We are a consumer brand selling leisure and travel goods, and we have our products made under contract.
We want a self-balancing two-wheel hoverboard for teenagers and adults, sold under our name.

1. Volume: 100,000 a year.
2. Riders from 30 to 120 kg. The heaviest may put all his weight on one foot as he mounts.
3. It is driven and steered with the feet alone, and the drive stops when the rider steps off.
4. Speed 12 km/h on the level. It climbs short 10 degree ramps with the heaviest rider. Class ratings: 36 V and 700 W in all.
5. An hour's riding on level ground from one charge, with the heaviest rider.
6. It charges from the charger we already sell: 42 V, 2 A, with a three-pin GX12 plug that pushes in.
7. Wheels of the 6.5 inch class that never need air.
8. At most 650 mm long, 210 mm deep, 200 mm high and 11 kg. The step up is at most 135 mm. Ground clearance, unladen and level, is at least 25 mm.
9. Lamps at the front, running state and charge shown to the rider, and music from a phone.
10. For dry pavements and indoor floors. It must be fit for certification to UL 2272, with housing plastics to UL 94 V-0.
11. A service shop can change the battery or either wheel with ordinary screwdrivers and hexagon keys.

The maker is a contract factory for small electric vehicles. It and its suppliers offer sheet-metal work, welding, forging, extrusion, machining, all common moulding and casting, stamping, sintering, tube bending, coil winding, circuit-board assembly, painting and catalogue parts.

The designer's answer:

**What the rider asks of it**

A 120 kg rider weighs 1,177 N, or 589 N a foot. I place each foot 160 mm from the middle and each tyre's centre at 261 mm. On two feet the waist then bends with 589 N × 0.101 m = 59 N m. On one foot the nearer wheel carries 1,177 × 421/522 = 949 N, and the frame under that foot sees 949 × 0.101 = 96 N m. The waist still sees 59 N m.

Rider and board together weigh 1,275 N. With 2% rolling resistance, a 10 degree ramp needs 221 + 25 = 246 N, which is 10.4 N m at each wheel of 84.5 mm radius. The level needs about 1.1 N m.

**Deck between the wheels, split at the waist**

A deck above the wheels would stand over 169 mm high, and the step may be 135 mm. The deck therefore goes between them, and the tread of the pad comes 35 mm above the axle, or 119.5 mm above the ground.

One rigid deck could steer by load cells under toes and heels. Their signal would grow fourfold from a 30 kg rider to a 120 kg one for the same lean. Two halves that twist against each other give an angle instead, which doesn't depend on weight. Each half has its own tilt sensor and drives its own wheel. Wheels and twist share one axis.

**Motors in the hubs**

A geared motor at 8:1 would need only 1.9 N m for a 15 N m peak. But a balancing board reverses its torque all the time, and would cross the gears' play each time. I choose direct drive with an outer rotor.

The stator is 98 mm across and 25 mm long, with 27 slots. Thirty magnets run round it at a 0.5 mm gap. At 0.54 N m an ampere, the rated 4.2 N m takes 7.8 A and the 15 N m peak takes 28 A. The ramp's 10.4 N m lies between the two, so it is for short spells. On the pack's steady 15 A the ramp goes at about 3 km/h: of 540 W, some 340 W heats the windings and bridges.

The rotor is an aluminium cup with a steel flux ring pressed in, so there is steel only where the magnets need it. Cup, cover and stator carrier are die cast, and their seats are turned, because the small air gap depends on them. The solid rubber tyre has a 118 mm bore and is stretched over a 119.6 mm rim. Six ribs on the rim drive it.

**Axle and clamp**

The wheel turns on a 6002 and a 6003 bearing, each loaded with about half of 949 N. The hollow C45 axle, 16 mm at the clamp, lies in a saddle of the frame. A tempered 6 mm plate presses on its flat with four M8 screws. At 7 kN each, they hold the 9.3 mm wide flat against 28 kN × 4.6 mm = 129 N m, far over the motor's 15. The plate itself then bends at 14 kN × 10.4 mm / 240 mm³ = 607 MPa, and C45 as usually tempered yields at about 490, so it must be tempered harder or made thicker. A shoulder at each end of the flat keeps the wheel from sliding out.

**The waist joint**

A steel tube of 30 mm outside and 24 mm bore runs through both frames in four PTFE-lined bushes. Its bending stress is 59 N m / 1,550 mm³ = 38 MPa, so strength doesn't set its size. The leads do: the battery plug is 16 × 8 mm, or about 17 mm over its corners, and has to pass through. The bushes of each half stand 33 mm apart, so each carries 59 / 0.033 = 1.8 kN, or 3 MPa on its 30 × 20 mm. Copper washers take the thrust, and two circlips close the joint.

A 6 mm pin in a curved slot stops the twist at 12 degrees each way. If the whole rider stands on the pad's edge, 62 mm off the axis, the pin sees 73 N m / 22.3 mm = 3.3 kN. That is about 80 MPa on average on the slot's wall, half of the alloy's yield.

**Frames and shells**

The frame narrows from 174 mm under the foot to a 40 mm barrel. It also carries saddle, switch seats and screw bosses. An extrusion has one section along its length, and would need most of these milled or bolted on. At this volume, die casting in A380 forms them all. Girders 3 mm thick at the top run from the barrel to the side walls, which are 27.5 mm deep under the foot. Bores, saddle, flange faces and threads are machined.

The shells carry no rider. They are moulded in V-0 ABS, 2.5 mm thick. The second half is the first one turned round, so one top shell serves both. The arch clears the tread by 6 mm. Lenses, indicator windows and hub trims belong to the housing too, and plain grades would miss the V-0 there. The first two are therefore V-0 polycarbonate, and the trims V-0 ABS. Water that gets in would lie round the pack, so each belly has a 5 mm drain at its lowest place, between the pack or main board and the sensor board.

**Knowing that a foot is there**

A rubber pad with a thin border sinks 3 mm. Then the ribs of the plate under it land on the frame, so the weight bypasses the switches. Two silicone domes under each pad push tabs into light gates on the sensor board. No contacts wear.

**Power and leads**

A 42 V charger means ten lithium cells in series. The level at 12 km/h takes about 85 W, and the electronics take up to 7 W. One string of 2.2 Ah cells holds 79 Wh and would last 0.9 h. Two strings in parallel hold 158 Wh.

At 36 V the pack's 30 A peak leaves 9.7 N m a wheel at 12 km/h for driving and catching the rider. Nearly empty, at 27.5 V, it would leave only about 6.7 N m. From 33 V down the controller therefore lowers the top speed in a straight line, to 8 km/h at 27.5 V. That keeps at least 9 N m a wheel, as long as the catch itself doesn't pull the voltage lower. At 27.5 V the controller tilts the rider back to a stop and switches the drive off. The pack's protection must cut in only below that, as it would throw a moving rider.

The pack fills the belly of one half, and the main board that of the other. Twelve transistors sit on an aluminium plate screwed to the frame. Seven leads cross the waist inside the tube: the battery's pair, three phase leads, a Hall lead and a sensor lead. Motor leads leave through the axles. Sockets of different voltages take different plugs.

Bearings, bushes, circlips, magnets, battery pack, connectors, speaker and audio module are bought.

**Building and opening it**

1. Build the stators and rotors, and close the wheels.
2. Press in bushes and stop pin, and join the frames on the tube.
3. Screw the top shells with their pads to the frames, then fit the domes.
4. Clamp the axles, then fit brackets and sensor boards.
5. Fit the main board and pass its leads through the tube. Strap the pack in and plug it last.
6. Fit lamps, speaker, button and charge socket in the bottom shells, and close each with eight screws.

For service, the bottom shell comes off first. The pack is under four screws, once the leads over its strap are unplugged. A wheel lifts out once its leads are unplugged and the sensor bracket and its clamp are off.

**Check against the brief**

- Volume: moulded, cast and stamped parts suit it; not costed.
- 120 kg, also on one foot: to be tested. By estimate the rider brings the frames to 0.4 of their yield on two feet and 0.6 on one. The ribs under the axle clamp, which carry its screws' pull as well, reach almost 0.9.
- 30 kg rider pressing the pad home: to be tested.
- Steering by foot, stop on stepping off: provided; to be tested.
- 12 km/h: met, at 385 rpm, until the pack is down to 33 V.
- 10 degree ramp: torque met, 10.4 of 15 N m; heating to be tested.
- 36 V: met. 700 W: met for short spells only. At 12 km/h the rated torque gives 2 × 4.2 × 40.3 = 339 W, so as a continuous rating it is missed. That would take 350 / 40.3 = 8.7 N m a wheel, from a far bigger motor, and over 700 / 36 = 19 A from a bigger pack, as this one gives 15 A steadily. Will the buyer take 700 W as a short-time rating?
- One hour: 158 / 92 = 1.7 h before iron losses and acceleration; to be tested.
- Our charger: met, as ten cells × 4.2 V = 42 V, 2 A is 1 A a cell, and the socket takes the three-pin plug. The buyer must still give us its pin order.
- 6.5 inch class, no air: met, 169 mm solid tyres.
- Size: met, 585 × 186 × 178 mm, of 650 × 210 × 200. Mass: 10 kg by estimate, of 11; to be weighed again with the thicker frames and the seals.
- Step: met, 119.5 mm, of 135. Clearance: met, 84.5 − 56 = 28.5 mm, over 25.
- Lamps, indicators, music: met, with a front lamp on each half, a status and a charge indicator in the deck, and a Bluetooth module with its speaker.
- UL 2272: to be tested, once the electrics are sealed. V-0: missed by the pad plates, which close the deck under the rubber in plain ABS and must change to the V-0 grade. Elsewhere met if the grades hold it at their thinnest walls, the ABS at 1.1 mm under the indicator windows and the polycarbonate at 1.3 mm in the windows themselves.
- Service tools: met, with a cross-head screwdriver and a 6 mm hexagon key.

These weak spots remain. By estimate the frames, away from the axle clamp, begin to yield at 2.5 times the rider's weight on two feet and 1.7 times on one, so kerb drops are out. Riders will roll off kerbs all the same: girders, side walls and the ribs under the clamp must be thickened until that doesn't break them, to be worked out and drop-tested within the 1 kg left. The shells have no seals. UL 2272 has a water test, and a wet pack can burn, so pack, boards and plugs must be sealed against spray, in a way still to be worked out. The motors have no thermistor; their heat is worked out from the current. Unless the heating test bears that out, each Hall board needs a thermistor and its lead a sixth core. There is no separate emergency stop. Stepping off has to serve as one, so how the drive stops with a dome or light gate stuck is still to be worked out. Catching the rider itself pulls a low pack's voltage down, so the torque left near empty has to be tested, and also that the pack's protection doesn't cut in before the rider has stopped.

The model below has neither the thicker frames nor the seals yet. Frames, clamp and pad plates, seals and the buyer's answer on the 700 W hold up its release.

design.py (build123d, millimetres) builds the pieces and their assembly, and ends with product, the parts list, where each made piece names the folder of its shop programs. Its other words: bodies: what moves as one, the first standing still; joins: how the copies of a body hold; joints: a tree, each at 0 in the pose drawn; holds_by: the pair that keeps a setting, or hand, or load; stops: copies that meet at the end of a range; rocks: how it rocks; cables: drawn only; order: each copy with the way it comes from, and how far; show: about six seconds of the product at work; bends: pressed aside as the other moves; yearly: how many are made in a year; spec: the ratings, loads, sizes and flows of such a product; drives: what moves each axis; tools: tool points with their payload; balances: it walks, flies, swims or balances. Part 1 of 3:

FILE: design.py
"""The pieces of a half are drawn with X along the wheel axis, outward from the waist, Y across and Z toward the belly.
The pieces of a wheel are drawn about Z, outward from the face of the motor cover."""
import math
from functools import cache

from build123d import *


# ---- Whole board
ARCH_R = 93
GAP = 3  # between the halves
TWIST, TWIST_POSE = 12, 5
WHEEL_X = 238  # face of the motor cover
WHEEL_POSE = (9, 12)
WALL = 2.5
DRAFT = 1
BELLY, DECK = 1, -1

# ---- Body: half width, belly depth, belly fullness, deck depth, deck fullness (0.55 is an ellipse, 1 a flat top)
ROW_STEP, BODY_END = 16, 272
ROWS = {
    0: (33, 33, 0.55, 33, 0.55),
    16: (34.2, 33.6, 0.56, 33, 0.58),
    32: (38, 36.5, 0.58, 32.6, 0.68),
    48: (46, 41, 0.59, 32, 0.8),
    64: (58.5, 45.7, 0.6, 31.2, 0.9),
    80: (72, 49.5, 0.61, 30.5, 0.97),
    96: (83.5, 52.4, 0.61, 30.1, 1),
    112: (89.7, 54.3, 0.61, 30, 1),
    128: (91.6, 55.4, 0.61, 30, 1),
    144: (92, 55.9, 0.61, 30, 1),
    160: (92, 56, 0.61, 30, 1),
    BODY_END: (92.2, 56, 0.61, 30, 1),
}

# ---- Bottom shells
RIM_TOP = 4.5  # the frame's side walls stand this far past the seam
WELLS = {"waist": (19.5, 24.4, 9), "neck": (60, 45.8, RIM_TOP), "shoulder": (109.7, 79.4, RIM_TOP), "corner": (234, 85.3, 0)}  # X, Y, foot
WELL_D, WELL_WALL, WELL_HOLE = 8.8, 1.6, 4.5
SHELL_END = [(232, 60), (232.8, 48), (236.5, 31), (241.5, 17.5), (249, 8), (259.5, 3)]  # X, Z: it flares into two ears
END_WALL_X, AXLE_GAP = 229.7, 0.6
GRILLE_X, GRILLE_HOLE, GRILLE_PITCH, GRILLE_RINGS = 133.5, 1.3, 3, (6, 10, 12)
DRAIN_X, DRAIN_D = 175, 5  # at the belly's lowest place, clear of the pack and the boards
SPEAKER_Z = 50
AUDIO_X, AUDIO_Z, AUDIO_PITCH = 96, 40, 36
BUTTON_X, SOCKET_X, PANEL_Y, PANEL_Z = 159, 137, 83, 15.5
PANEL_T, PANEL_HOLE, PANEL_RECESS = 2, 12.2, 17.5
LAMP_LOW, LAMP_HIGH = 11.5, 28.5
LAMP = [(126, LAMP_LOW, 1), (196, LAMP_LOW, 20), (205, LAMP_HIGH, 1), (149, LAMP_HIGH, 30)]  # X, Z, corner radius
LENS_BACK, LENS_WALL = 76, 1.9
LENS_SCREWS, LENS_SCREW_Y, LENS_SEAT, LENS_EAR = (122.5, 210), 75, 20, 2.2

ARCH_X = (232, 289.5)
ARCH_EDGES = (20, 22)
ARCH_LIP_R = 70
DECK_END = 252
ARCH_COVE, COVE_HALF = [(227, -0.2), (229.5, 0.4), (231.5, 2.2), (233.2, 5.5)], 77  # X and height over the deck: it blends into the arch
PAD = [(88, -62, 45), (224, -62, 10), (224, 62, 10), (88, 62, 45)]
PAD_TOP, PAD_UNDER, PAD_RIB, PAD_FLANGE, PAD_TRAVEL = -32, -28, 3, 4, 3
PAD_FOLD, PAD_FOLD_T, PAD_SQUEEZE = 9, 1.5, 0.5  # the thin border bends, so that a rider of 27 kg presses the pad home
PAD_STUDS = [(x, s * y) for x, y in ((102, 16), (125, 46), (165, 48), (211, 16)) for s in (1, -1)]
PLATE_T, STUD_D, STUB_D = 2.5, 4, 15
INDICATOR = [(5, -24, 2), (46, -24, 22), (46, 24, 22), (5, 24, 2)]
INDICATOR_T, INDICATOR_X, INDICATOR_Z, INDICATOR_SCREW_Y = 1.3, 31, -22, 14.5
SIDE_Y = 75  # row of bosses along each side
DECK_SCREWS = [(x, s * y) for x, y in ((73, 26), (143, SIDE_Y), (201, SIDE_Y)) for s in (1, -1)]
DECK_BOSS_D, DECK_BOSS_Z = 7, -13

# ---- Frames and pivot, which bear a rider of 120 kg at about 0.4 of their yield, on one foot at 0.6
RIB, SIDE_WALL, END_WALL, RIM_END = 3, 5.8, 4.3, 195
NECK_X, FRAME_END = 51, 229
TRAY = [(30, 27.4, 0), (107, 86.8, 40), (260, 86.8, 0)]  # its side at the seam, drawn on past both ends
NECK_WEB = [(10, 28.3, 0), (32, 33.2, 40), (52, 43.5, 0)]
GIRDER, GIRDER_TOP = [(32, 13), (52.5, 29), (66, 38), (81, 52.4), (80, 62.5)], 16  # from the barrel to the side wall; it falls to the rim's height
SHOULDER = [(80.4, 60.5), (97, 73), (109, 78), (120, 81.6), (129, 83.2)]  # where the side wall carries on alone, it is thicker, and runs out gently
LEDGE_RIB_Y = 70.3
VENTS = [(178.5, 13), (178.5, -13)]  # of the room under the pad, clear of the battery
LEDGE_Z, RECESS_Z, KNEE_Z, KNEE_IN = -23, -20, -12, 8.5
CROSS_WALL_X = 172.5
BARREL_R, BARREL_END, FLANGE_R, FLANGE_END = 20, 55, 28.5, 12
TUBE_D, TUBE_BORE, TUBE_PLAY, TUBE_HALF = 30, 24, 0.04, 61.5
BUSH_D, BUSH_L, BUSH_PRESS, BUSH_SUNK = 34, 20, 0.04, 0.5  # ISO 3547 wrapped bush 30 x 34 x 20, one at each end of a barrel
WASHER_D, WASHER_T, END_PLAY = 38, 2, 0.04
CLIP_GROOVE_D, CLIP_GROOVE, CLIP_T = 28.6, 1.6, 1.5  # DIN 471 30 x 1.5
PIN_D, PIN_L, PIN_R, PIN_DEPTH, PIN_SLOT, PIN_SLOT_END = 6, 30, 22.3, 21, 6.6, 9
STOCK = 0.4  # left on cast faces that are machined
SADDLE_X, SADDLE_Z = 184, 6
SADDLE_RIBS, SADDLE_RIB = 3, 4  # number and width: under the axle they take the pull of the clamp's screws
CLAMP_X, CLAMP_PITCH, CLAMP_SIZE, CLAMP_T = 208, (20, 30), (40, 50), 6
DOME_X, DOME_Y, DOME_Z, DOME_HOLE, DOME_SEAT_R, DOME_SCREW_R = 201, 45, 2, 26, 21, 18
RING_T, DOME_FLANGE_T, TAB_Z = 3, 1.5, 19
PEG_D, PEG_R, LUG_W = 3, 17.5, 6  # a peg on each seat clocks the dome by its lug, and the ring with it
CARGO_X, CARGO_Z = (133, 160), -7  # bosses for the battery strap or the heat plate
BRACKET_X, BRACKET_SCREW_X = (177, 225), (184, 218)
BRACKET_Y, BRACKET_Z, BRACKET_WALL = 70, 23.5, 2
SENSOR_Z, SENSOR_SIZE, SENSOR_SCREWS = 28.5, (42, 114), (32, 104)

# ---- Wheels
TYRE_R, TYRE_Z, TYRE_CROWN, TYRE_SHOULDER = 84.5, (0.5, 45.5), 7.5, 10
TREAD_PITCHES, TREAD_DEPTH, TREAD_GROOVE, TREAD_ROW = 60, 1.2, 1.2, 10.7
RIM_R, FLANGE_OUT_R, RIM_Z = 59.8, 66, (4.5, 43.5)
TYRE_BORE_R = RIM_R - 0.8  # it is stretched on
HUB_R, HUB_Z, TRIM_R, TRIM_Z, TRIM_T = 57.5, 54.5, 53, 52.5, 2
SPOKES, SPOKE_TIP, SPOKE_TIP_R, SPOKE_FLARE, TRIM_CORNER = 6, 19, 5.5, 18, 4  # bright spokes between the arms of the trim
SIDEWALL_RING = (68.5, 69.7, 0.5)  # from, to, depth
COVER_SCREWS, COVER_SCREW_R, COVER_BOSS, COVER_TAPPED = 6, 58.5, 5, (10.5, 13)
BEARING_IN, BEARING_OUT = (17, 35, 10), (15, 32, 9)  # 6003 and 6002
BEARING_IN_Z, BEARING_OUT_Z, BEARING_FLOAT = -3, 40, 0.2  # the float keeps the cover's screws from preloading the bearings
FLUX_D, FLUX_BORE, FLUX_Z = 110, 104.5, (10, 39)
MAGNETS, MAGNET, AIR_GAP = 30, (2.5, 10, 25), 0.5
SLOTS, STATOR_R, STATOR_BORE, STACK_Z, LAMINATION_T = 27, 49, 62, (12, 37), 0.5
TOOTH_W, YOKE_R, TIP_R, SLOT_MOUTH, END_TURNS = 4.6, 34.5, 46.6, 2.2, 4
INTERLOCKS, INTERLOCK_R, INTERLOCK_D, INTERLOCK_H = (20, 140, 260), 33, 1.8, 0.25  # half-sheared pegs, each under a tooth
LINK_R = YOKE_R - 1.5  # inside of the ring of wires that links the coils
INDEX_NOTCH, INSULATION_T = (3, 1), 0.2  # width and depth in the bore, opposite the Hall sensors
HALL_ANGLES, HALL_R, HALL_BOARD_R, HALL_BOARD_ARC = (-40, 0, 40), 48.1, (37, 50.4), 48
HALL_TAB = (23, 10)  # its end and half width: it takes the lead inside the coils
AXLE_D, AXLE_BORE, AXLE_FLAT, AXLE_START, AXLE_BORE_END = 16, 8.5, 6.5, -53, 13
AXLE_COLLAR_D, CARRIER_BORE, CARRIER_Z = 22, 19, 25
LEAD_SLOT, LEAD_SLOT_FLOOR = (8, 9, 23), -2.5  # width, from, to
AXLE_FLAT_Z = [CLAMP_X - WHEEL_X + side * (CLAMP_SIZE[0] / 2 + 0.15) for side in (-1, 1)]  # the clamp plate lies between two shoulders, and so locates and keeps the wheel
PRESS, STACK_PRESS, FLUX_PRESS = 0.04, 0.06, 0.08  # these three seats are knurled as well: they carry the torque, and run warm
BEARING_PRESS, BEARING_SLIDE = 0.02, 0.01  # the turning outer rings are pressed in; the inner rings slide on the axle, g6

# ---- Electrics
BOARD_T, SMALL_BOARD_T = 1.6, 1.2
PACK_X, PACK_NOSE, PACK_Y, PACK_TOP_Y, PACK_Z = (82, 170.5), 101, 67.5, 50, (-15, 23, 40)
FOAM, FOAM_AT = (60, 12, 3), [(136, 35), (136, -35)]  # squeezed by a third
HEAT_PLATE_T, HEAT_PAD_T = 3, 0.3
STANDOFF, STANDOFFS = (5.5, 8, 6), [(86, 24), (86, -24), (164.5, 35.5), (164.5, 0), (164.5, -35.5)]  # across flats, height, stud
MAIN_Z = CARGO_Z + HEAT_PLATE_T + STANDOFF[1]
HEAT_PLATE = [(80, 44, 3), (111, 68.5, 3), (127, 68.5, 2), (127, 80, 5), (139, 80, 2), (139, 68.5, 2), (153.5, 68.5, 2), (153.5, 80, 2), (170, 80, 2)]
MAIN_BOARD = [(80, 31, 1), (115, 58, 1), (169.5, 58, 1)]
TRANSISTORS = [(163.5, 63, 0), (151, 63, 0), (138.5, 63, 0), (126, 63, 0), (104, 55.7, 38), (94, 47.9, 38)]  # screw X, Y and turn
TRANSISTOR_LEGS = 16.5  # from the screw
JST = {"PH": (2, 1.95, 2.8, 1.7, 6, 8, 0.75, 2), "ZH": (1.5, 1.5, 2.2, 1.3, 4.5, 6, 0.7, 1), "VH": (3.96, 1.95, 4.8, 3.7, 11, 16.5, 1.7, 10)}  # pitch, end, front, back, height, height plugged, hole, amperes
CONNECTORS = {"Two-pin": ("PH", 2), "Three-pin": ("PH", 3), "Four-pin": ("PH", 4), "Five-pin": ("PH", 5), "Indicator": ("ZH", 4), "Inlet": ("VH", 2)}  # no plug fits a socket of another voltage
MAIN_SOCKETS = {"left hall": (164, 23, 90, "Five-pin"), "right hall": (164, -23, 90, "Five-pin"), "left sensor": (164, 10, 90, "Four-pin"), "right sensor": (104, -9, 90, "Four-pin"),
                "button": (164, -10, 90, "Three-pin"), "charge": (87, -13, 90, "Inlet"), "audio": (104, 11, 90, "Two-pin")}  # X, Y, turn, kind
PHASE_PADS = [(157.2, 39.5), (132.2, 39.5), (114.5, 34)]
BATTERY_PADS = [(97.5, 4), (97.5, 12)]
SENSOR_SOCKETS = {"main": (-13, 12, 90, "Four-pin"), "indicator": (-13, 25, 90, "Indicator"), "lamp": (12, 0, 90, "Two-pin")}
GATE, GATE_SLOT, GATE_PINS = (13, 6, 10.5), (5, 7.5), [(-5, -1.27), (-5, 1.27), (5, 1.27), (5, -1.27)]
LAMP_BOARD_AT, LAMP_BOARD = (168, 20), [(-28, -8, 1), (18, -8, 2), (28, 2, 2), (28, 8, 1), (-17, 8, 4), (-28, 1, 2)]
INDICATOR_BOARD = (32, 37)
INDICATOR_LEAD, LAMP_LEAD, HALL_LEAD_R = (-9.2, 16), (6, 2), 25.5  # where the wires are soldered
SPEAKER_D, SPEAKER_H = 40, 5.5
XT60, XT60_AT, XT60_TILT = (8, 12, 16), (76, -30, 11.5), -15
COUPLER, COUPLER_AT = (24, 15.5, 5.6), (143, -12, 45.1)  # JST SM, 5 pins, mated; tacked on the battery's strap
BULLET_D, BULLET_L = 5.5, 12
GROMMET_AT, GROMMET = (33, 26.6), (6, 9, 12)  # bore, groove, flange; the indicator's plug passes the bare hole


# ======== Sketches and bodies that several pieces use
def outline(corners, grow=0):
    """A polygon through (x, y, corner radius), counter-clockwise, moved outward by grow."""
    points, radii = [], []
    for k, (x, y, radius) in enumerate(corners):
        before, here, after = Vector(corners[k - 1][:2]), Vector(x, y), Vector(corners[(k + 1) % len(corners)][:2])
        a, b = (here - before).normalized(), (after - here).normalized()
        points.append(here + Vector(a.Y + b.Y, -a.X - b.X) * (grow / (1 + a.dot(b))))
        radii.append(max(radius + math.copysign(1, a.cross(b).Z) * grow, min(radius, 0.6)))
    with BuildSketch() as sketch:
        Polygon(*points, align=None)
        for point, radius in zip(points, radii):
            if radius:
                fillet(sketch.vertices().sort_by_distance(point)[0], radius)
    return sketch.face()


def oblong(x0, x1, y0, y1, radius=0):
    (x0, x1), (y0, y1) = sorted((x0, x1)), sorted((y0, y1))
    return [(x0, y0, radius), (x1, y0, radius), (x1, y1, radius), (x0, y1, radius)]


def symmetric(corners):
    """The whole outline from its +Y side."""
    return [(x, -y, r) for x, y, r in corners] + corners[::-1]


def pairs(points):
    return [(x, side * y) for x, y in points for side in (1, -1)]


def lean(height, draft=DRAFT):
    return abs(height) * math.tan(math.radians(draft))


def prism(corners, z0, z1, draft=0, grow=0):
    """The outline at z0, raised to z1. A positive draft narrows it on the way, a negative one widens it."""
    if not draft:
        return Solid.extrude(Pos(0, 0, z0) * outline(corners, grow), (0, 0, z1 - z0))
    ends = ((z0, grow), (z1, grow - lean(z1 - z0, draft)))
    return Solid.make_loft([(Pos(0, 0, z) * outline(corners, size)).outer_wire() for z, size in ends], ruled=True)


def post(diameter, z0, z1, draft=0):
    """A round post of that diameter at z0, raised to z1, with draft as for prism."""
    plane, high = Plane((0, 0, z0), x_dir=(1, 0, 0), z_dir=(0, 0, z1 - z0)), abs(z1 - z0)
    return Solid.make_cone(diameter / 2, diameter / 2 - lean(high, draft), high, plane) if draft else Solid.make_cylinder(diameter / 2, high, plane)


def block(x0, x1, y0, y1, z0, z1):
    return Solid.make_box(abs(x1 - x0), abs(y1 - y0), abs(z1 - z0), Plane((min(x0, x1), min(y0, y1), min(z0, z1))))


def turned(profile, radius=0):
    """The solid that a profile of (r, z) or (r, z, corner radius) sweeps about Z."""
    return Solid.revolve(Plane.XZ * outline([(*p, radius if p[0] else 0)[:3] for p in profile]), 360, Axis.Z)


def spread(shape, points):
    return [Pos(*point) * shape for point in points]


def around(shape, count, start=0):
    return [Rot(0, 0, start + 360 * k / count) * shape for k in range(count)]


def polar(radius, angle):
    return radius * math.cos(math.radians(angle)), radius * math.sin(math.radians(angle))


ALONG_X = Location(Plane.YZ)  # a sketch in Y and Z, raised along X
ACROSS = Location(Plane.XZ)  # a sketch in X and Z, raised along -Y


def row(x):
    below, above = max(k for k in ROWS if k <= abs(x)), min(k for k in ROWS if k >= abs(x))
    share = (abs(x) - below) / (above - below or 1)
    return [a + (b - a) * share for a, b in zip(ROWS[below], ROWS[above])]


def section(x, side, inset):
    """The belly's or the deck's outline across the axis. An inset one reaches a little past the seam."""
    sizes = lambda at: (row(at)[0], *(row(at)[1:3] if side == BELLY else row(at)[3:5]))
    (wide, deep, full), before, after = sizes(x), sizes(x - ROW_STEP), sizes(min(x + ROW_STEP, BODY_END))
    steep = [math.hypot(1, (after[k] - before[k]) / (2 * ROW_STEP)) for k in (0, 1)]
    wide, foot = wide - inset * steep[0], -side * inset / 5
    high = side * (deep - inset * steep[1]) - foot
    handles = [Vector(x, wide, foot), Vector(x, wide - lean(full * high, 1.5) * steep[0], foot + full * high), Vector(x, full * wide, foot + high), Vector(x, 0, foot + high)]
    quarter = [sum((p * (math.comb(3, k) * t**k * (1 - t) ** (3 - k)) for k, p in enumerate(handles)), Vector()) for t in (k / 6 for k in range(7))]
    points = quarter + [Vector(p.X, -p.Y, p.Z) for p in quarter[-2::-1]]
    way = (handles[1] - handles[0]) / 2
    curve = Edge.make_spline(points, [way, Vector(0, way.Y, -way.Z)], parameters=list(range(13)), scale=False)
    return Wire([curve, Edge.make_line(points[-1], points[0])])


@cache
def body(side, inset=0):
    """The belly or the deck of a half as a solid, or the room that far inside it."""
    return Solid.make_loft([section(x, side, inset) for x in range(-ROW_STEP, BODY_END + 1, ROW_STEP)])


@cache
def arch(inset=0):
    """The wheel arch as a solid, or the room that far inside it."""
    inner, outer, reach = ARCH_X[0] + inset, ARCH_X[1] - inset, 2 * ARCH_R
    with BuildPart() as drum:
        add(ALONG_X * Rot(0, 0, 90) * post(2 * (ARCH_R - inset), inner - 10, outer + 10))
        sides = [(inner + lean(reach), -reach, 0), (outer - lean(reach), -reach, 0), (outer + lean(reach), reach, 0), (inner - lean(reach), reach, 0)]
        add(ACROSS * prism(sides, -reach, reach), mode=Mode.INTERSECT)
        for end, radius in zip((0, -1), ARCH_EDGES):
            fillet(drum.faces().filter_by(GeomType.PLANE).sort_by(Axis.X)[end].edges(), radius - inset)
    return drum.part


TAP_DRILL = {3: 2.5, 4: 3.3, 8: 6.8}


def tapped(size, mouth, thread, drilled, way=-1):
    """A tapped blind hole from z = mouth: thread at its major diameter, then the tap drill and its point."""
    core = TAP_DRILL[size] / 2
    steps = [(0, -1), (size / 2, -1), (size / 2, thread), (core, thread), (core, drilled), (0, drilled + lean(core, 20))]
    return turned([(r, mouth + way * depth) for r, depth in steps][::way])


# ======== Shells, lamps and pads
def well_places():
    """Each screw well: X, Y, the height of its foot and the direction of the nearest wall."""
    for x, y, foot in WELLS.values():
        toward = 90 + math.degrees(math.atan2(row(x + 4)[0] - row(x - 4)[0], 8))
        yield x, y, foot, toward
        yield x, -y, foot, -toward


def grille_holes():
    rings = [polar(GRILLE_PITCH * (k + 1), 90 + 360 * n / count) for k, count in enumerate(GRILLE_RINGS) for n in range(count)]
    return spread(Pos(GRILLE_X, 0) * post(GRILLE_HOLE, SPEAKER_Z, 70), [(0, 0), *rings])


def well_bores():
    return [Pos(x, y) * post(WELL_D, foot + WALL, 70, -DRAFT) for x, y, foot, _ in well_places()]


def lamp_window(front):
    return ACROSS * prism(LAMP, -front * (LENS_BACK + 1), -front * 130)


def panel_holes():
    """Recess and hole for the button and for the charge socket, in the rear wall."""
    cutter = post(PANEL_RECESS, PANEL_Y, 130, -DRAFT) + post(PANEL_HOLE, PANEL_Y - PANEL_T, PANEL_Y + 1)
    return [ACROSS * Pos(x, PANEL_Z) * cutter for x in (BUTTON_X, SOCKET_X)]


@cache
def bottom_shell_blank():
    """What both bottom shells share: skin, wells and the end wall, which keeps the wheel's spray out. The shells have no seals."""
    half = AXLE_D / 2 + AXLE_GAP
    notch = [(-half - 0.2, -1, 0), (half + 0.2, -1, 0), (half, half, half - 0.5), (-half, half, half - 0.5)]
    with BuildPart() as inside:
        for x, y, foot, toward in well_places():
            with Locations(Pos(x, y) * Rot(0, 0, toward)):
                add(post(WELL_D + 2 * WELL_WALL, foot, 60, -DRAFT))
                add(prism(oblong(0, 14, -2.6, 2.6), foot + 0.5, 45, -DRAFT))  # ties the well to the wall
        add(prism(oblong(END_WALL_X - 0.8, END_WALL_X + 0.8, -95, 95), 0.5, 60, -0.5))
        add(ALONG_X * prism(notch, 220, 240), mode=Mode.SUBTRACT)
        add(body(BELLY, WALL / 2), mode=Mode.INTERSECT)
    with BuildPart() as shell:
        add(body(BELLY))
        add(body(BELLY, WALL), mode=Mode.SUBTRACT)
        add(inside.part)
        with BuildSketch(Plane.XZ):
            with BuildLine():
                Spline(*SHELL_END)
                Polyline(SHELL_END[-1], (SHELL_END[-1][0], -5), (GAP / 2, -5), (GAP / 2, SHELL_END[0][1]), SHELL_END[0])
            make_face()
        extrude(amount=100, both=True, mode=Mode.INTERSECT)
        add([*well_bores(), Pos(DRAIN_X, 0) * post(DRAIN_D, 50, 60, -DRAFT)], mode=Mode.SUBTRACT)
        add([Pos(x, y) * post(WELL_HOLE, foot - 1, foot + WALL + 1) for x, y, foot, _ in well_places()], mode=Mode.SUBTRACT)
    return shell.part


def bottom_shell(front, bosses=(), holes=()):
    """front: the side in Y that the lamp is on."""
    lens_screws = [(x, front * LENS_SCREW_Y) for x in LENS_SCREWS]
    with BuildPart() as inside:
        add([*spread(post(5.8, LENS_SEAT, 50, -DRAFT), lens_screws), *bosses])
        add(body(BELLY, WALL / 2), mode=Mode.INTERSECT)
    with BuildPart() as shell:
        add(bottom_shell_blank())
        add(inside.part)
        add([lamp_window(front), *spread(post(2.4, LENS_SEAT - 1, LENS_SEAT + 10, 0.6), lens_screws), *holes], mode=Mode.SUBTRACT)
    return shell.part


def make_bottom_shell_battery():
    return bottom_shell(-1)


def make_bottom_shell_controller():
    audio_screws = pairs([(AUDIO_X, AUDIO_PITCH / 2)])
    with BuildPart() as speaker_seat:
        with Locations((GRILLE_X, 0)):
            add(post(SPEAKER_D + 3.4, SPEAKER_Z - 3, 60, -DRAFT))
            add([post(SPEAKER_D + 0.3, SPEAKER_Z, 40, -DRAFT), post(SPEAKER_D - 3, 60, 40, -DRAFT)], mode=Mode.SUBTRACT)
    cup = PANEL_RECESS / 2 + 1.6  # backs the recess, and runs on up into the belly
    backing = [(-cup, PANEL_Z - cup, cup - 0.5), (cup, PANEL_Z - cup, cup - 0.5), (cup + 0.4, 40, 0), (-cup - 0.4, 40, 0)]
    cups = [ACROSS * Pos(x, 0) * prism(backing, PANEL_Y - PANEL_T, 100) for x in (BUTTON_X, SOCKET_X)]
    bosses = [speaker_seat.part, *cups, *spread(post(5.8, AUDIO_Z, 60, -DRAFT), audio_screws)]
    return bottom_shell(1, bosses, [*grille_holes(), *panel_holes(), *spread(post(2.4, AUDIO_Z - 1, AUDIO_Z + 8.7, 0.6), audio_screws)])


@cache
def make_lamp_lens_left():
    with BuildPart() as hollow:
        add(ACROSS * prism(LAMP, 5 - LENS_BACK, -100, DRAFT, 0.1 - LENS_WALL))
        add(body(BELLY, LENS_WALL), mode=Mode.INTERSECT)
    with BuildPart() as lens:
        add(ACROSS * prism(LAMP, -LENS_BACK, -100, 0.7, -0.1))
        add(body(BELLY), mode=Mode.INTERSECT)
        for x0, x1 in ((LENS_SCREWS[0] - 4, LENS_SCREWS[0] + 16), (LENS_SCREWS[1] - 13, LENS_SCREWS[1] + 4)):  # ears
            add([ACROSS * prism(oblong(x0, x1, LENS_SEAT - LENS_EAR, LENS_SEAT), -LENS_BACK, -LENS_SCREW_Y - reach, 0.7) for reach in (-3, 3.8)])
        add(hollow.part, mode=Mode.SUBTRACT)
        for x in LENS_SCREWS:
            add(prism(oblong(x - 1.6, x + 1.6, LENS_SCREW_Y - 8, LENS_SCREW_Y + 1.6, 1.5), 0, 30), mode=Mode.SUBTRACT)
    return lens.part


def make_lamp_lens_right():
    with BuildPart() as lens:
        add(make_lamp_lens_left())
        mirror(about=Plane.XZ, mode=Mode.REPLACE)
    return lens.part


def pad_opening():
    return prism(PAD, LEDGE_Z, -60, -DRAFT)


def indicator_hole():
    return prism(oblong(INDICATOR_X - 15, INDICATOR_X + 9, -9, 9, 3), -20, -50, -DRAFT)


def arch_cove():
    (wide, _, _, deep, _), sections = row(ARCH_X[0]), []
    for x, rise in ARCH_COVE:
        shrink = Matrix([[1, 0, 0, 0], [0, COVE_HALF / wide, 0, 0], [0, 0, (deep + rise) / deep, 0], [0, 0, 0, 1]])
        sections.append(section(x, DECK, 0).transform_geometry(shrink))
    return Solid.make_loft(sections) & block(0, BODY_END, -100, 100, -50, -10)


def deck_pilot_holes(grow=0):
    """For the screws of the frame and of the bottom shell."""
    deck = [Pos(x, y) * post(2.9 + 2 * grow, DECK_BOSS_Z + 1, (-24.3 if abs(y) == SIDE_Y else -27.8) - grow, 0.6) for x, y in DECK_SCREWS]
    return deck + [Pos(x, side * y) * post(2.95 + 2 * grow, top + 1, -20 - grow, 0.55) for x, y, top in (WELLS["waist"], WELLS["corner"]) for side in (1, -1)]


def make_top_shell():
    """The deck side is."""
    waist, corner = WELLS["waist"], WELLS["corner"]
    indicator_screws = pairs([(INDICATOR_X, INDICATOR_SCREW_Y)])
    with BuildPart() as inside:
        add(prism(PAD, LEDGE_Z - 2, -40, -DRAFT, 2))  # lip that presses on the pad's flange
        add(prism(oblong(ARCH_X[0] + 0.3, ARCH_X[0] + 2, -95, 95), -0.5, -35, -0.7))  # closes the deck toward the wheel
        add(ALONG_X * post(46, 226, 240), mode=Mode.SUBTRACT)
        add(spread(post(DECK_BOSS_D, DECK_BOSS_Z, -40, -DRAFT), DECK_SCREWS))
        add(spread(post(4.8, INDICATOR_Z, -40, -DRAFT), indicator_screws))
        for x, y, top in (waist, corner):
            add(spread(post(DECK_BOSS_D, top, -40, -0.6), pairs([(x, y)])))
            for side in (1, -1):
                add(prism(oblong(x - 1.8, x + 1.8, side * y, side * (y + 12)), top - 12 if top else -1, -35, -0.6))
        add(body(DECK, WALL - 0.6), mode=Mode.INTERSECT)
        for x, y, top in (waist, corner):  # the part of each boss that stands at or above the seam
            add(spread(post(DECK_BOSS_D, top, -2, -0.6), pairs([(x, y)])))
    with BuildPart() as recess:
        add(prism(INDICATOR, -12, -40, -DRAFT))
        add(body(DECK, INDICATOR_T + 0.1), mode=Mode.SUBTRACT)
    deck_length = block(-10, DECK_END, -100, 100, -50, 10)
    with BuildPart() as shell:
        add([body(DECK) & deck_length, arch(), arch_cove()])
        add([body(DECK, WALL) & deck_length, arch(WALL)], mode=Mode.SUBTRACT)
        add(block(GAP / 2, 300, -100, 100, -100, 0), mode=Mode.INTERSECT)
        add(ALONG_X * post(2 * ARCH_LIP_R, ARCH_X[1] - 15, 300), mode=Mode.SUBTRACT)
        add(inside.part)
        add([pad_opening(), recess.part, indicator_hole()], mode=Mode.SUBTRACT)
        add([*deck_pilot_holes(), *spread(post(1.85, INDICATOR_Z + 1, INDICATOR_Z - 6, 0.6), indicator_screws)], mode=Mode.SUBTRACT)
    return shell.part


def make_indicator_window():
    with BuildPart() as window:
        add(prism(INDICATOR, -12, -40))
        add(body(DECK), mode=Mode.INTERSECT)
        add(body(DECK, INDICATOR_T), mode=Mode.SUBTRACT)
    return window.part


def make_foot_pad():
    stud = turned([(0, PAD_UNDER - 1), (STUD_D / 2, PAD_UNDER - 1), (STUD_D / 2, PAD_UNDER + PLATE_T), (STUD_D / 2 + 0.6, PAD_UNDER + PLATE_T),
                   (STUD_D / 2 + 0.6, PAD_UNDER + PLATE_T + 0.6), (1.2, PAD_UNDER + PLATE_T + 2.2), (0, PAD_UNDER + PLATE_T + 2.2)])
    with BuildPart() as tread:
        for k in range(9):  # they fan out toward the wheel
            with Locations(Pos(-160, 0) * Rot(0, 0, (k - 4) * 1.85)):
                add(prism(oblong(240, 400, -3.4, 3.4), PAD_TOP + 1, PAD_TOP - PAD_RIB, 10))
        add(prism(PAD, PAD_TOP + 2, PAD_TOP - 5, 10, 0.7 - PAD_FOLD), mode=Mode.INTERSECT)
        for radius in (110, 140):
            add(Pos(50, 0) * turned([(radius - 1, PAD_TOP - 0.6), (radius - 2, PAD_TOP - 6), (radius + 2, PAD_TOP - 6), (radius + 1, PAD_TOP - 0.6)]), mode=Mode.SUBTRACT)
    with BuildPart() as pad:
        add(prism(PAD, LEDGE_Z, PAD_TOP, 3, -0.3))
        chamfer(pad.faces().sort_by(Axis.Z)[0].edges(), 1.5)
        add(prism(PAD, LEDGE_Z, LEDGE_Z - 2 - PAD_SQUEEZE, grow=PAD_FLANGE))  # the top shell's lip squeezes it
        add(prism(PAD, LEDGE_Z, PAD_TOP + PAD_FOLD_T, 3, -2.5), mode=Mode.SUBTRACT)
        add([prism(PAD, PAD_TOP + 0.5, PAD_UNDER, 5, -PAD_FOLD), tread.part, *spread(stud, PAD_STUDS)])
    return pad.part


def make_pad_plate():
    under, rib_end, stubs = PAD_UNDER + PLATE_T, RECESS_Z - PAD_TRAVEL, pairs([(DOME_X, DOME_Y)])
    with BuildPart() as plate:
        add(prism(PAD, PAD_UNDER, rib_end, DRAFT, -5))
        add(prism(PAD, rib_end, under, DRAFT, -6.7), mode=Mode.SUBTRACT)
        for x, half in ((112, 48), (134, 56), (156, 56), (178, 56), (DOME_X, 56)):  # the ribs carry the foot on to the frame
            add(prism(oblong(x - 0.85, x + 0.85, -half, half), under, rib_end, DRAFT))
        for y, x in ((0, 94), (26, 95.2), (-26, 95.2)):
            add(prism(oblong(x, 218, y - 0.85, y + 0.85), under, rib_end, DRAFT))
        add(spread(post(STUB_D, under, DOME_Z, DRAFT), stubs))
        add(spread(post(STUB_D - 4, PAD_UNDER, DOME_Z - 2, DRAFT), stubs), mode=Mode.SUBTRACT)
        add(spread(post(STUD_D + 0.1, PAD_UNDER, under), PAD_STUDS), mode=Mode.SUBTRACT)
    return plate.part


# ======== Wheels
def tyre_body(inset, angle):
    (z0, z1), outer = TYRE_Z, TYRE_R - inset
    with BuildPart() as tyre:
        with BuildSketch(Plane.XZ) as profile:
            with BuildLine():
                ThreePointArc((outer - TYRE_CROWN, z0 + inset), (outer, (z0 + z1) / 2), (outer - TYRE_CROWN, z1 - inset))
                Polyline((outer - TYRE_CROWN, z1 - inset), (TYRE_BORE_R, z1 - inset), (TYRE_BORE_R, z0 + inset), (outer - TYRE_CROWN, z0 + inset))
            make_face()
            fillet(profile.vertices().group_by(Axis.X)[-1], TYRE_SHOULDER - inset)
        revolve(axis=Axis.Z, revolution_arc=angle)
    return tyre.part


def rim_keys(grow=0):
    """Ribs along the rim that take the cover's screws and drive the tyre."""
    return around(Pos(COVER_SCREW_R, 0) * post(7.6 + 2 * grow, RIM_Z[0], RIM_Z[1], -0.5), COVER_SCREWS)


def make_tyre():
    middle, half, pitch = sum(TYRE_Z) / 2, (TYRE_Z[1] - TYRE_Z[0]) / 2, 360 / TREAD_PITCHES
    slant, w = 2.2, TREAD_GROOVE / 2
    long_groove = [(-w, 1.6, 0), (w, 1.6, 0), (w + slant, TREAD_ROW, 0), (w + slant, half + 1, 0), (slant - w, half + 1, 0), (slant - w, TREAD_ROW, 0)]
    sipe = oblong(-slant - w, w - slant, TREAD_ROW + 5.3, half + 1)
    with BuildPart() as grooves:  # a long groove and a short sipe on each side
        for flip in (0, 180):
            with Locations(Pos(0, 0, middle) * Rot(0, 0, pitch / 2) * Rot(flip, 0, 0) * ALONG_X):
                add([prism(groove, TYRE_R - 11, TYRE_R + 2) for groove in (long_groove, sipe)])
        add(Rot(0, 0, -pitch) * tyre_body(TREAD_DEPTH, 3 * pitch), mode=Mode.SUBTRACT)
    with BuildPart() as one_pitch:
        add(tyre_body(0, pitch))
        for z0, z1, deep in ((-0.5, 0.5, 0.9), *((side * (TREAD_ROW - 0.5), side * (TREAD_ROW + 2.5), 2.1) for side in (1, -1))):  # the outer two run out toward the shoulders
            add(Rot(0, 0, 180) * turned(oblong(TYRE_R - deep, TYRE_R + 2, middle + z0, middle + z1)), mode=Mode.SUBTRACT)
        add([grooves.part, *(Rot(0, 0, 180) * post(2 * FLANGE_OUT_R + 0.3, z, out) for z, out in zip(RIM_Z, (-1, 50)))], mode=Mode.SUBTRACT)
    tread = one_pitch.faces().sort_by(SortBy.AREA)[:-2]  # without the two faces where one pitch meets the next
    with BuildPart() as tyre:
        add(Solid(Shell([copy for face in tread for copy in around(face, TREAD_PITCHES, -pitch / 2)])), clean=False)
        inner, outer, deep = SIDEWALL_RING
        add([*rim_keys(), *(turned(oblong(inner, outer, z - deep, z + deep)) for z in TYRE_Z)], mode=Mode.SUBTRACT, clean=False)
    return tyre.part


def hub_star(grow=0):
    """The trim's outline: what the spokes leave of the hub's face."""
    apex = SPOKE_TIP + SPOKE_TIP_R - SPOKE_TIP_R / math.sin(math.radians(SPOKE_FLARE))
    half = lean(2 * TRIM_R - apex, SPOKE_FLARE)
    spoke = outline([(apex, 0, SPOKE_TIP_R), (2 * TRIM_R, -half, 0), (2 * TRIM_R, half, 0)], -grow)
    with BuildSketch() as star:
        Circle(TRIM_R + grow)
        add(around(spoke, SPOKES, 180 / SPOKES), mode=Mode.SUBTRACT)
        fillet([corner for corner in star.vertices() if math.hypot(corner.X, corner.Y) > TRIM_R - 1 and abs(corner.Y) > 1], TRIM_CORNER + grow)
    return star.face()


def rotor_cup_casting():
    floor, bore, bearing = BEARING_OUT_Z + BEARING_OUT[2], FLUX_D / 2 - STOCK, BEARING_OUT[1] / 2 - STOCK
    with BuildPart() as cup:
        add(turned([(0, floor + 0.7), (12.4, floor + 0.7), (12.5, floor - STOCK), (bearing - 0.2, floor - STOCK), (bearing, BEARING_OUT_Z), (19.8, BEARING_OUT_Z, 0.8), (20.2, floor, 1.5),
                    (53.5, floor, 1.5), (53.7, FLUX_Z[1] - STOCK), (bore - 0.4, FLUX_Z[1] - STOCK), (bore, RIM_Z[0] - STOCK), (RIM_R, RIM_Z[0] - STOCK), (RIM_R + 0.4, RIM_Z[1]),
                    (FLANGE_OUT_R, RIM_Z[1]), (FLANGE_OUT_R - 0.1, RIM_Z[1] + 2.3, 0.8), (HUB_R + 2, RIM_Z[1] + 2.5, 1.5), (HUB_R, HUB_Z + STOCK), (0, HUB_Z + STOCK)]))
        add([key - post(2 * bore + 1, 0, 50) for key in rim_keys()])
        extrude(Pos(0, 0, TRIM_Z) * hub_star(0.2), TRIM_T + 1, taper=-3, mode=Mode.SUBTRACT)
    return cup.part


def make_rotor_cup():
    _, seat, wide = BEARING_OUT
    with BuildPart() as cup:
        add(rotor_cup_casting())
        add([post(140, RIM_Z[0], 0), post(140, HUB_Z, 60)], mode=Mode.SUBTRACT)
        for diameter, z0, z1 in ((FLUX_D, RIM_Z[0], FLUX_Z[1]), (seat - BEARING_PRESS, BEARING_OUT_Z, BEARING_OUT_Z + wide)):
            add(turned([(0, z0), (diameter / 2 + 0.5, z0), (diameter / 2, z0 + 0.5), (diameter / 2, z1), (0, z1)]), mode=Mode.SUBTRACT)
        add(around(Pos(COVER_SCREW_R, 0) * tapped(4, RIM_Z[0], *COVER_TAPPED, 1), COVER_SCREWS), mode=Mode.SUBTRACT)
    return cup.part


def make_hub_trim():
    with BuildPart() as trim:
        extrude(Pos(0, 0, TRIM_Z) * hub_star(), TRIM_T, taper=3)
    return trim.part


def cover_profile(stock=0):
    """Turned all over its outer face; the spigot centres it in the cup."""
    _, seat, wide = BEARING_IN
    bore, spigot, inner_end, tip = (seat - BEARING_PRESS) / 2 - stock, FLUX_D / 2 - 0.02 + stock, BEARING_IN_Z + wide, RIM_Z[0] + 3
    lead, slope = (0, 0.2) if stock else (0.5, 0)
    return [(13, -COVER_BOSS - stock), (19.5 + stock / 2, -COVER_BOSS - stock), (24 + stock / 2, -stock), (FLANGE_OUT_R - 0.8, -stock), (FLANGE_OUT_R + stock, 0.8), (FLANGE_OUT_R + stock + slope, RIM_Z[0] + stock),
            (spigot + slope, RIM_Z[0] + stock), (spigot, tip - 0.5), (spigot - 0.5, tip), (52.3, tip), (51.8, 3, 1.5), (21.2, 3, 1.5), (20.8, inner_end), (bore + lead + slope, inner_end), (bore + slope, inner_end - 0.5),
            (bore, BEARING_IN_Z + stock), (13.2, BEARING_IN_Z + stock)]


def make_motor_cover():
    with BuildPart() as cover:
        add(turned(cover_profile()))
        with Locations(Plane.XY.rotated((180, 0, 0))):
            with PolarLocations(COVER_SCREW_R, COVER_SCREWS):
                CounterSinkHole(4.5 / 2, 9.6 / 2, counter_sink_angle=90)
    return cover.part


def make_flux_ring():
    outer, inner, (z0, z1) = (FLUX_D + FLUX_PRESS) / 2, FLUX_BORE / 2, FLUX_Z
    with BuildPart() as ring:
        add(turned([(inner + 0.4, z0), (outer, z0), (outer, z1 - 0.4), (outer - 0.4, z1), (inner, z1), (inner, z0 + 0.4)]))
    return ring.part


def make_magnet():
    with BuildPart() as magnet:
        add(block(STATOR_R + AIR_GAP, STATOR_R + AIR_GAP + MAGNET[0], -MAGNET[1] / 2, MAGNET[1] / 2, STACK_Z[0], STACK_Z[0] + MAGNET[2]))
    return magnet.part


def stator_slot(hall):
    """The slot on +X between two parallel-sided teeth; three slots open wider for a Hall sensor."""
    half = lambda r: r * math.tan(math.pi / SLOTS) - TOOTH_W / 2 / math.cos(math.pi / SLOTS)
    mouth = 2.1 if hall else SLOT_MOUTH / 2
    return symmetric([(YOKE_R, half(YOKE_R), 0), (TIP_R, half(TIP_R), 0), (TIP_R + 0.8, mouth, 0), (STATOR_R + 0.6, mouth, 0)])


def stator_slots():
    """Each slot's angle and outline."""
    return [(k * 360 / SLOTS, stator_slot(round(k * 360 / SLOTS) in [a % 360 for a in HALL_ANGLES])) for k in range(SLOTS)]


def stator_bore_notch():
    wide, deep = INDEX_NOTCH
    return oblong(-STATOR_BORE / 2 - deep, 2 - STATOR_BORE / 2, -wide / 2, wide / 2, 0.4)


@cache
def stator_outline():
    with BuildSketch() as sheet:
        Circle(STATOR_R)
        Circle(STATOR_BORE / 2, mode=Mode.SUBTRACT)
        add([outline(stator_bore_notch()), *(Rot(0, 0, angle) * outline(slot) for angle, slot in stator_slots())], mode=Mode.SUBTRACT)
    return sheet.face()


def make_lamination():
    """Its pegs sit in the pits of the next sheet, so that a stack leaves the die in line and in one piece."""
    interlocks = [polar(INTERLOCK_R, angle) for angle in INTERLOCKS]
    with BuildPart() as lamination:
        extrude(stator_outline(), LAMINATION_T)
        add(spread(post(INTERLOCK_D, LAMINATION_T, LAMINATION_T + INTERLOCK_H), interlocks))
        add(spread(post(INTERLOCK_D, 0, INTERLOCK_H), interlocks), mode=Mode.SUBTRACT)
    return lamination.part


def insulated_tooth(start, end):
    return block(start, end, -TOOTH_W / 2 - INSULATION_T, TOOTH_W / 2 + INSULATION_T, STACK_Z[0] - INSULATION_T, STACK_Z[1] + INSULATION_T)


def make_slot_insulation():
    """An epoxy skin on the slots' walls and over both ends of every tooth."""
    with BuildPart() as skin:
        add(turned(oblong(YOKE_R - 0.4, YOKE_R + INSULATION_T + 0.05, STACK_Z[0] - INSULATION_T, STACK_Z[1] + INSULATION_T)))
        add(around(insulated_tooth(YOKE_R - 0.2, TIP_R - 0.2), SLOTS, 180 / SLOTS))
        extrude(Pos(0, 0, STACK_Z[0]) * stator_outline(), STACK_Z[1] - STACK_Z[0], mode=Mode.SUBTRACT)
    return skin.part


def make_winding():
    """A coil on each tooth, and the ring of wires that links them into three phases."""
    z0, z1 = STACK_Z[0] - END_TURNS, STACK_Z[1] + END_TURNS
    with BuildPart() as coil:
        for r in (YOKE_R + 0.6, TIP_R - 0.8):
            with BuildSketch(Plane.YZ.offset(r)):
                with Locations((0, (z0 + z1) / 2)):
                    RectangleRounded(2 * r * math.tan(math.pi / SLOTS) - 0.3, z1 - z0, 2.5)
        loft(ruled=True)
        add(insulated_tooth(0, STATOR_R), mode=Mode.SUBTRACT)
    with BuildPart() as winding:
        add([turned(oblong(LINK_R, YOKE_R + 1.2, z0 + 0.5, z0 + 3)), *around(coil.part, SLOTS, 180 / SLOTS)])
    return winding.part


def carrier_casting():
    bore, rim, (z0, z1) = CARRIER_BORE / 2 - STOCK, STATOR_BORE / 2 + STOCK, STACK_Z
    with BuildPart() as carrier:
        add(turned([(bore, CARRIER_Z - STOCK), (13.2, CARRIER_Z - STOCK), (13.5, z1 - 1, 1), (27.4, z1 - 1, 1), (28.1, z0), (rim, z0), (rim + 0.3, z1 - STOCK), (33.5, z1 - STOCK),
                    (33.4, z1 + 4), (30, z1 + 4), (29, z1 + 2), (bore - 0.4, z1 + 2)]))
        add(around(Pos(20.5, 0) * post(10, z1 + 2, z1 - 1, -3), 6, 30), mode=Mode.SUBTRACT)
    return carrier.part


def make_stator_carrier():
    bore, rim, (z0, z1) = CARRIER_BORE / 2, (STATOR_BORE + STACK_PRESS) / 2, STACK_Z
    with BuildPart() as carrier:
        add(carrier_casting())
        add(turned([(0, z0), (15, z0), (15, CARRIER_Z), (bore + 0.5, CARRIER_Z), (bore, CARRIER_Z + 0.5), (bore, z1 + 3), (0, z1 + 3)]), mode=Mode.SUBTRACT)
        add(turned([(rim - 0.5, z0), (35, z0), (35, z1), (rim, z1), (rim, z0 + 0.5)]), mode=Mode.SUBTRACT)
    return carrier.part


def axle_profile():
    """Radius and z along the outside, from the clamped end."""
    shank, inner, collar, seat, outer = AXLE_D / 2 - 0.02, (BEARING_IN[0] - BEARING_SLIDE) / 2, AXLE_COLLAR_D / 2, (CARRIER_BORE + PRESS) / 2, (BEARING_OUT[0] - BEARING_SLIDE) / 2
    step, shoulder, end = BEARING_IN_Z - 1.5, BEARING_IN_Z + BEARING_IN[2] + BEARING_FLOAT, BEARING_OUT_Z + BEARING_OUT[2] - 0.3
    return [(shank - 0.6, AXLE_START), (shank, AXLE_START + 0.6), (shank, step - 1), (inner, step), (inner, shoulder), (collar, shoulder), (collar, CARRIER_Z), (seat, CARRIER_Z),
            (seat, BEARING_OUT_Z - 0.5), (seat - 0.5, BEARING_OUT_Z), (outer, BEARING_OUT_Z), (outer, end - 0.6), (outer - 0.6, end)]


def make_axle():
    profile, bore, (wide, z0, z1) = axle_profile(), AXLE_BORE / 2, LEAD_SLOT
    with BuildPart() as axle:
        add(turned([*profile, (0, profile[-1][1]), (0, AXLE_BORE_END + lean(bore, 20)), (bore, AXLE_BORE_END), (bore, AXLE_START + 0.5), (bore + 0.5, AXLE_START)]))
        add(block(AXLE_FLAT, 20, -20, 20, *AXLE_FLAT_Z), mode=Mode.SUBTRACT)
        with BuildSketch(Plane.YZ.offset(LEAD_SLOT_FLOOR)):  # the motor's leads come out of the bore here
            with Locations((0, (z0 + z1) / 2)):
                SlotOverall(z1 - z0, wide, rotation=90)
        extrude(amount=20, mode=Mode.SUBTRACT)
    return axle.part


def hall_leads():
    return [(Rot(0, 0, angle) * Pos(HALL_R, 1.27 * k)).position for angle in HALL_ANGLES for k in (-1, 0, 1)]


def make_hall_board():
    with BuildPart() as board:
        with BuildSketch() as sketch:
            Circle(HALL_BOARD_R[1])
            Circle(HALL_BOARD_R[0], mode=Mode.SUBTRACT)
            Polygon((0, 0), polar(100, -HALL_BOARD_ARC), polar(100, HALL_BOARD_ARC), align=None, mode=Mode.INTERSECT)
            add(outline(oblong(HALL_TAB[0], HALL_BOARD_R[0] + 2, -HALL_TAB[1], HALL_TAB[1], 1)))
            fillet([sketch.vertices().sort_by_distance((HALL_BOARD_R[0], side * HALL_TAB[1]))[0] for side in (1, -1)], 1.5)
            with Locations(*hall_leads()):
                Circle(0.75 / 2, mode=Mode.SUBTRACT)
        extrude(amount=SMALL_BOARD_T)
    return board.part


def make_hall_sensor():
    with BuildPart() as sensor:
        add(block(TIP_R + 0.8, STATOR_R - 0.1, -2.05, 2.05, STACK_Z[0], STACK_Z[0] + 3))
        add(spread(post(0.45, STACK_Z[0], STACK_Z[0] - END_TURNS - SMALL_BOARD_T - 0.8), [(HALL_R, 1.27 * k) for k in (-1, 0, 1)]))
    return sensor.part


# ======== Frames and pivot
FACE_X = WASHER_T / 2 + END_PLAY  # machined face of each flange
CLAMP_SCREWS = pairs([(CLAMP_X + side * CLAMP_PITCH[0] / 2, CLAMP_PITCH[1] / 2) for side in (-1, 1)])
DOMES = pairs([(DOME_X, DOME_Y)])
DOME_SCREWS = [(x + dx, y + math.copysign(1, y) * dy) for x, y in DOMES for dx, dy in (polar(DOME_SCREW_R, a) for a in (90, 210, 330))]
DOME_PEGS = pairs([(DOME_X, DOME_Y - PEG_R)])
BUSH_X = (BARREL_END - BUSH_SUNK - BUSH_L, FACE_X + BUSH_SUNK)
RIM_SCREWS = pairs([WELLS["neck"][:2], WELLS["shoulder"][:2]])
BRACKET_SCREWS = pairs([(x, SIDE_Y) for x in BRACKET_SCREW_X])
CARGO_SCREWS = pairs([(x, SIDE_Y) for x in CARGO_X])
M4_BOSSES = [(x, y, RIM_TOP) for x, y in RIM_SCREWS] + [(x, y, 0) for x, y in BRACKET_SCREWS] + [(x, y, CARGO_Z) for x, y in CARGO_SCREWS]
TAPPED = {3: (8, 10), 4: (8.8, 10.8), 8: (22, 30)}  # depth of thread and of drill
PIN_SWING = TWIST - math.degrees((PIN_SLOT - PIN_D) / 2 / PIN_R)


def between(x0, x1, draft=1.5):
    """All that lies between two planes across the axis, which lean toward each other away from the seam."""
    reach = 32
    slope = lean(reach, draft)
    return ACROSS * prism([(x0, 0, 0), (x0 + slope, -reach, 0), (x1 - slope, -reach, 0), (x1, 0, 0), (x1 - slope, reach, 0), (x0 + slope, reach, 0)], -100, 100)


def tray(share=0):
    """The frame's tray as a solid, or the room inside that share of its walls."""
    side, floor = share * SIDE_WALL, share * RIB
    top = [(RIM_TOP + 2, 0.4 - side)] if share else [(RIM_TOP, -0.5), (0, 0)]
    levels = [*top, (KNEE_Z + floor / 3, -0.5 - side), (LEDGE_Z + floor, -KNEE_IN - side / 2)]
    sides = Solid.make_loft([(Pos(0, 0, z) * outline(symmetric(TRAY), grow)).outer_wire() for z, grow in levels], ruled=True)
    ends = prism(oblong(NECK_X + floor, FRAME_END - share * END_WALL, -100, 100), 10, -30, 1.5, lean(10, 1.5)) if share else between(NECK_X, FRAME_END)
    return sides & ends


def ribs(path, wide, top, foot=LEDGE_Z + 1, draft=1.5):
    """A drafted rib along straight runs, and its mirror image; wide is its width at the top."""
    points = [Vector(point) for point in path]
    normals = [(b - a).normalized().cross(Vector(0, 0, 1)) for a, b in zip(points, points[1:])]
    mitres = [(a + b) * (wide / 2 / (1 + a.dot(b))) for a, b in zip([normals[0], *normals], [*normals, normals[-1]])]
    edge = [p + m for p, m in zip(points, mitres)] + [p - m for p, m in zip(points, mitres)][::-1]
    return [prism([(p.X, side * p.Y, 0.8) for p in edge][::side], top, foot, -draft) for side in (1, -1)]


def arc_pocket(angle, swing, wide, x0, x1, taper=0):
    """A curved pocket in the flange, on the stop pin's circle; angle 0 is the belly."""
    with BuildPart() as pocket:
        for x, size in ((x0, wide), (x1, wide - taper)):
            with BuildSketch(Plane.YZ.offset(x)):
                with BuildLine(mode=Mode.PRIVATE):
                    arc = CenterArc((0, 0), PIN_R, 90 + angle - swing, 2 * swing)
                SlotArc(arc, size)
        loft(ruled=True)
    return pocket.part

def slide_cores(pin):
    """What the die's slide forms: the barrel's bore, the flange's pockets, and the pin's hole or slot."""
    bore = ALONG_X * post(BUSH_D - 0.7, 0, BARREL_END + 1, 0.5)
    pockets = [arc_pocket(angle, 11, 5.8, 0, FLANGE_END - RIB, 1) for angle in range(45, 360, 45)]
    stop = ALONG_X * Pos(0, PIN_R) * post(5.2, 0, PIN_DEPTH, DRAFT) if pin else arc_pocket(0, PIN_SWING, PIN_SLOT - 2 * STOCK, 0, PIN_SLOT_END - STOCK, 0.8)
    return [bore, stop, *pockets]


def deck_screw_seats(size, z0, z1, draft):
    """Round about the two inner screws; those along the sides run out through the wall."""
    return [prism(oblong(x - size, x + size, y - math.copysign(size, y), y + math.copysign(25, y), size - 0.8), z0, z1, draft) if abs(y) == SIDE_Y else Pos(x, y) * post(2 * size, z0, z1, draft) for x, y in DECK_SCREWS]


def pad_side_hollows():
    """What the die's lower half forms in the tray."""
    with BuildPart() as dome_wells:
        add(spread(post(2 * (DOME_SEAT_R - RIB), DOME_Z - RIB, LEDGE_Z - 1, -1.5), DOMES))
        add(spread(post(6.6, DOME_Z, LEDGE_Z - 2, 1.5), DOME_SCREWS), mode=Mode.SUBTRACT)
    first, last = SADDLE_X + RIB, FRAME_END - 7.8
    pitch = (last - first + SADDLE_RIB) / (SADDLE_RIBS + 1)
    under_saddle = [prism(oblong(first + k * pitch, first + (k + 1) * pitch - SADDLE_RIB, -7.3, 7.3, 1.5), -AXLE_D / 2 - RIB, LEDGE_Z - 1, -2) for k in range(SADDLE_RIBS + 1)]
    x, y, _ = WELLS["shoulder"]
    reliefs = [prism(oblong(x0, x1, side * y0, side * y1, 1.5), top, LEDGE_Z - 1, -2)  # they thin the walls behind the shoulder's and the clamp's bosses
               for x0, x1, y0, y1, top in ((x - 5, x + 5, y + 1.5, y + 15, -8.5), (FRAME_END - 2, FRAME_END + 5, 8.5, 19, -4.5)) for side in (1, -1)]
    return [prism(PAD, RECESS_Z, LEDGE_Z - 1, -5, -2), *dome_wells.solids(), *under_saddle, *reliefs, *deck_screw_seats(4.2, DECK_BOSS_Z, LEDGE_Z - 1, -2)]


def web_holes():
    """For the top shell's bosses and the indicator's lead."""
    return [*spread(post(DECK_BOSS_D + 1.4, -RIB - 1, 0, 3), pairs([WELLS["waist"][:2]])), Pos(*GROMMET_AT) * post(GROMMET[1], 0, -RIB - 1, -3)]


@cache
def frame_blank():
    """The casting that both frames share, before the slide's cores."""
    floor = LEDGE_Z + 1
    with BuildPart() as girders:
        add(ribs(GIRDER[1:], RIB, GIRDER_TOP, floor, DRAFT))
        add(ACROSS * prism([(56, GIRDER_TOP, 0), (76, RIM_TOP - 0.5, 0), (100, RIM_TOP - 0.5, 0), (100, 20, 0), (56, 20, 0)], -100, 100), mode=Mode.SUBTRACT)
    with BuildPart() as inside:
        add(prism(PAD, floor, RECESS_Z + RIB, 5, 1.5))  # floor of the pad's recess
        add(prism(oblong(CROSS_WALL_X - 1.2, CROSS_WALL_X + 1.2, -90, 90), -3, floor, -1.5))
        add(prism(oblong(PACK_X[0] - 3, PACK_X[0] - 0.6, -16, 16), -10, floor, -1.5))  # the battery lies between these two
        add([prism(oblong(67, PACK_X[0] - 1.5, y - 1.1, y + 1.1), -15, floor, -2) for y in (-11, 0, 11)])
        add(ribs([(110.5, 78), (115, LEDGE_RIB_Y), (CROSS_WALL_X, LEDGE_RIB_Y)], RIB, CARGO_Z - 0.5))
        add(girders.solids())
        add(ribs(SHOULDER, 2 * RIB, RIM_TOP - 0.2, draft=DRAFT))
        add(ribs([WELLS["neck"][:2], (65.3, 37.7)], RIB + 1, RIM_TOP - 1))
        for xs, start, wide, top in ((BRACKET_SCREW_X, SIDE_Y, RIB + 2, 0), (CARGO_X, LEDGE_RIB_Y - 0.5, 8.3, CARGO_Z)):  # each boss is tied to the side wall
            add([tie for x in xs for tie in ribs([(x, start), (x, SIDE_Y + 10)], wide, top - 0.8)])
        for (x, y), wide in zip(CLAMP_SCREWS[::2], (8, RIB + 0.6)):  # from the saddle to the dome seats
            add(ribs([(x, y), (x + (DOME_X - x) / 4, 31)], wide, DOME_Z - 0.5))
        add(ribs([(x, CLAMP_SCREWS[2][1] + 0.6) for x in (CLAMP_SCREWS[2][0], FRAME_END)], 10, -0.5))  # and to the end wall
        add([Pos(x, y) * post(8, z, floor, -1.2) for x, y, z in M4_BOSSES])
        add(deck_screw_seats(6.6, DECK_BOSS_Z + RIB, floor, -2))
        add(spread(post(2 * DOME_SEAT_R, DOME_Z, floor, -1.5), DOMES))
        add(spread(post(PEG_D, DOME_Z, DOME_Z + RING_T - 0.3, 3), DOME_PEGS))
        add(spread(post(13.5, SADDLE_Z, floor, -1.5), CLAMP_SCREWS))
        add(prism(oblong(SADDLE_X, FRAME_END - 1.5, -11, 11, 1.5), SADDLE_Z, floor, -1.5))
        add(tray(0.15) + block(NECK_X + 0.8, 90, -55, 55, RIM_TOP + 1, 25), mode=Mode.INTERSECT)
    with BuildPart() as barrel:
        add(ALONG_X * post(2 * FLANGE_R, FACE_X - STOCK, FLANGE_END + 1))
        add(between(-5, FLANGE_END), mode=Mode.INTERSECT)
        add(ALONG_X * post(2 * BARREL_R, FLANGE_END - 2, NECK_X + 2))
        add(prism(symmetric(NECK_WEB), -RIB, 0))
        for top, foot, reach in ((GIRDER_TOP - 0.5, -1, 1.6), (-17.7, -2, 1.8)):  # the girders begin on the barrel
            add(ribs([GIRDER[0], (NECK_X + reach, GIRDER[1][1] - 0.3)], RIB + 0.4, top, foot))
        for y in (10, -10):
            add([prism(oblong(FLANGE_END - 2, NECK_X + 2, y - 1.2, y + 1.2), z, z / 2, -2) for z in (21, -19.3)])
        add((ALONG_X * prism([(-42, 0, 0), (42, 0, 0), (31, 22, 9), (-31, 22, 9)], NECK_X, NECK_X + RIB)) & between(NECK_X, NECK_X + RIB, DRAFT))
        thrust = ALONG_X * prism([(-21, floor, 0), (21, floor, 0), (20, 20, 19), (-20, 20, 19)], NECK_X + 2, BARREL_END + 2)
        add(thrust & prism(oblong(40, BARREL_END + 0.2, -30, 30), 21, floor, -0.7))
    with BuildPart() as frame:
        add(tray())
        add([tray(1), ACROSS * prism([(RIM_END, RIM_TOP, 0), (RIM_END + 20, 0, 0), (240, 0, 0), (240, 9, 0), (RIM_END, 9, 0)], -100, 100)], mode=Mode.SUBTRACT)
        add([inside.part, barrel.part])
        add([*pad_side_hollows(), *web_holes()], mode=Mode.SUBTRACT)
        groove = AXLE_D / 2 - STOCK
        with BuildSketch(Plane.YZ.offset(SADDLE_X - 2)) as saddle:
            Circle(groove)
            Polygon((-groove, 0), (groove, 0), (groove + 0.25, 8), (-groove - 0.25, 8), align=None)
        extrude(amount=60, mode=Mode.SUBTRACT)
        add(belly_side_cores(), mode=Mode.SUBTRACT)
    return frame.part
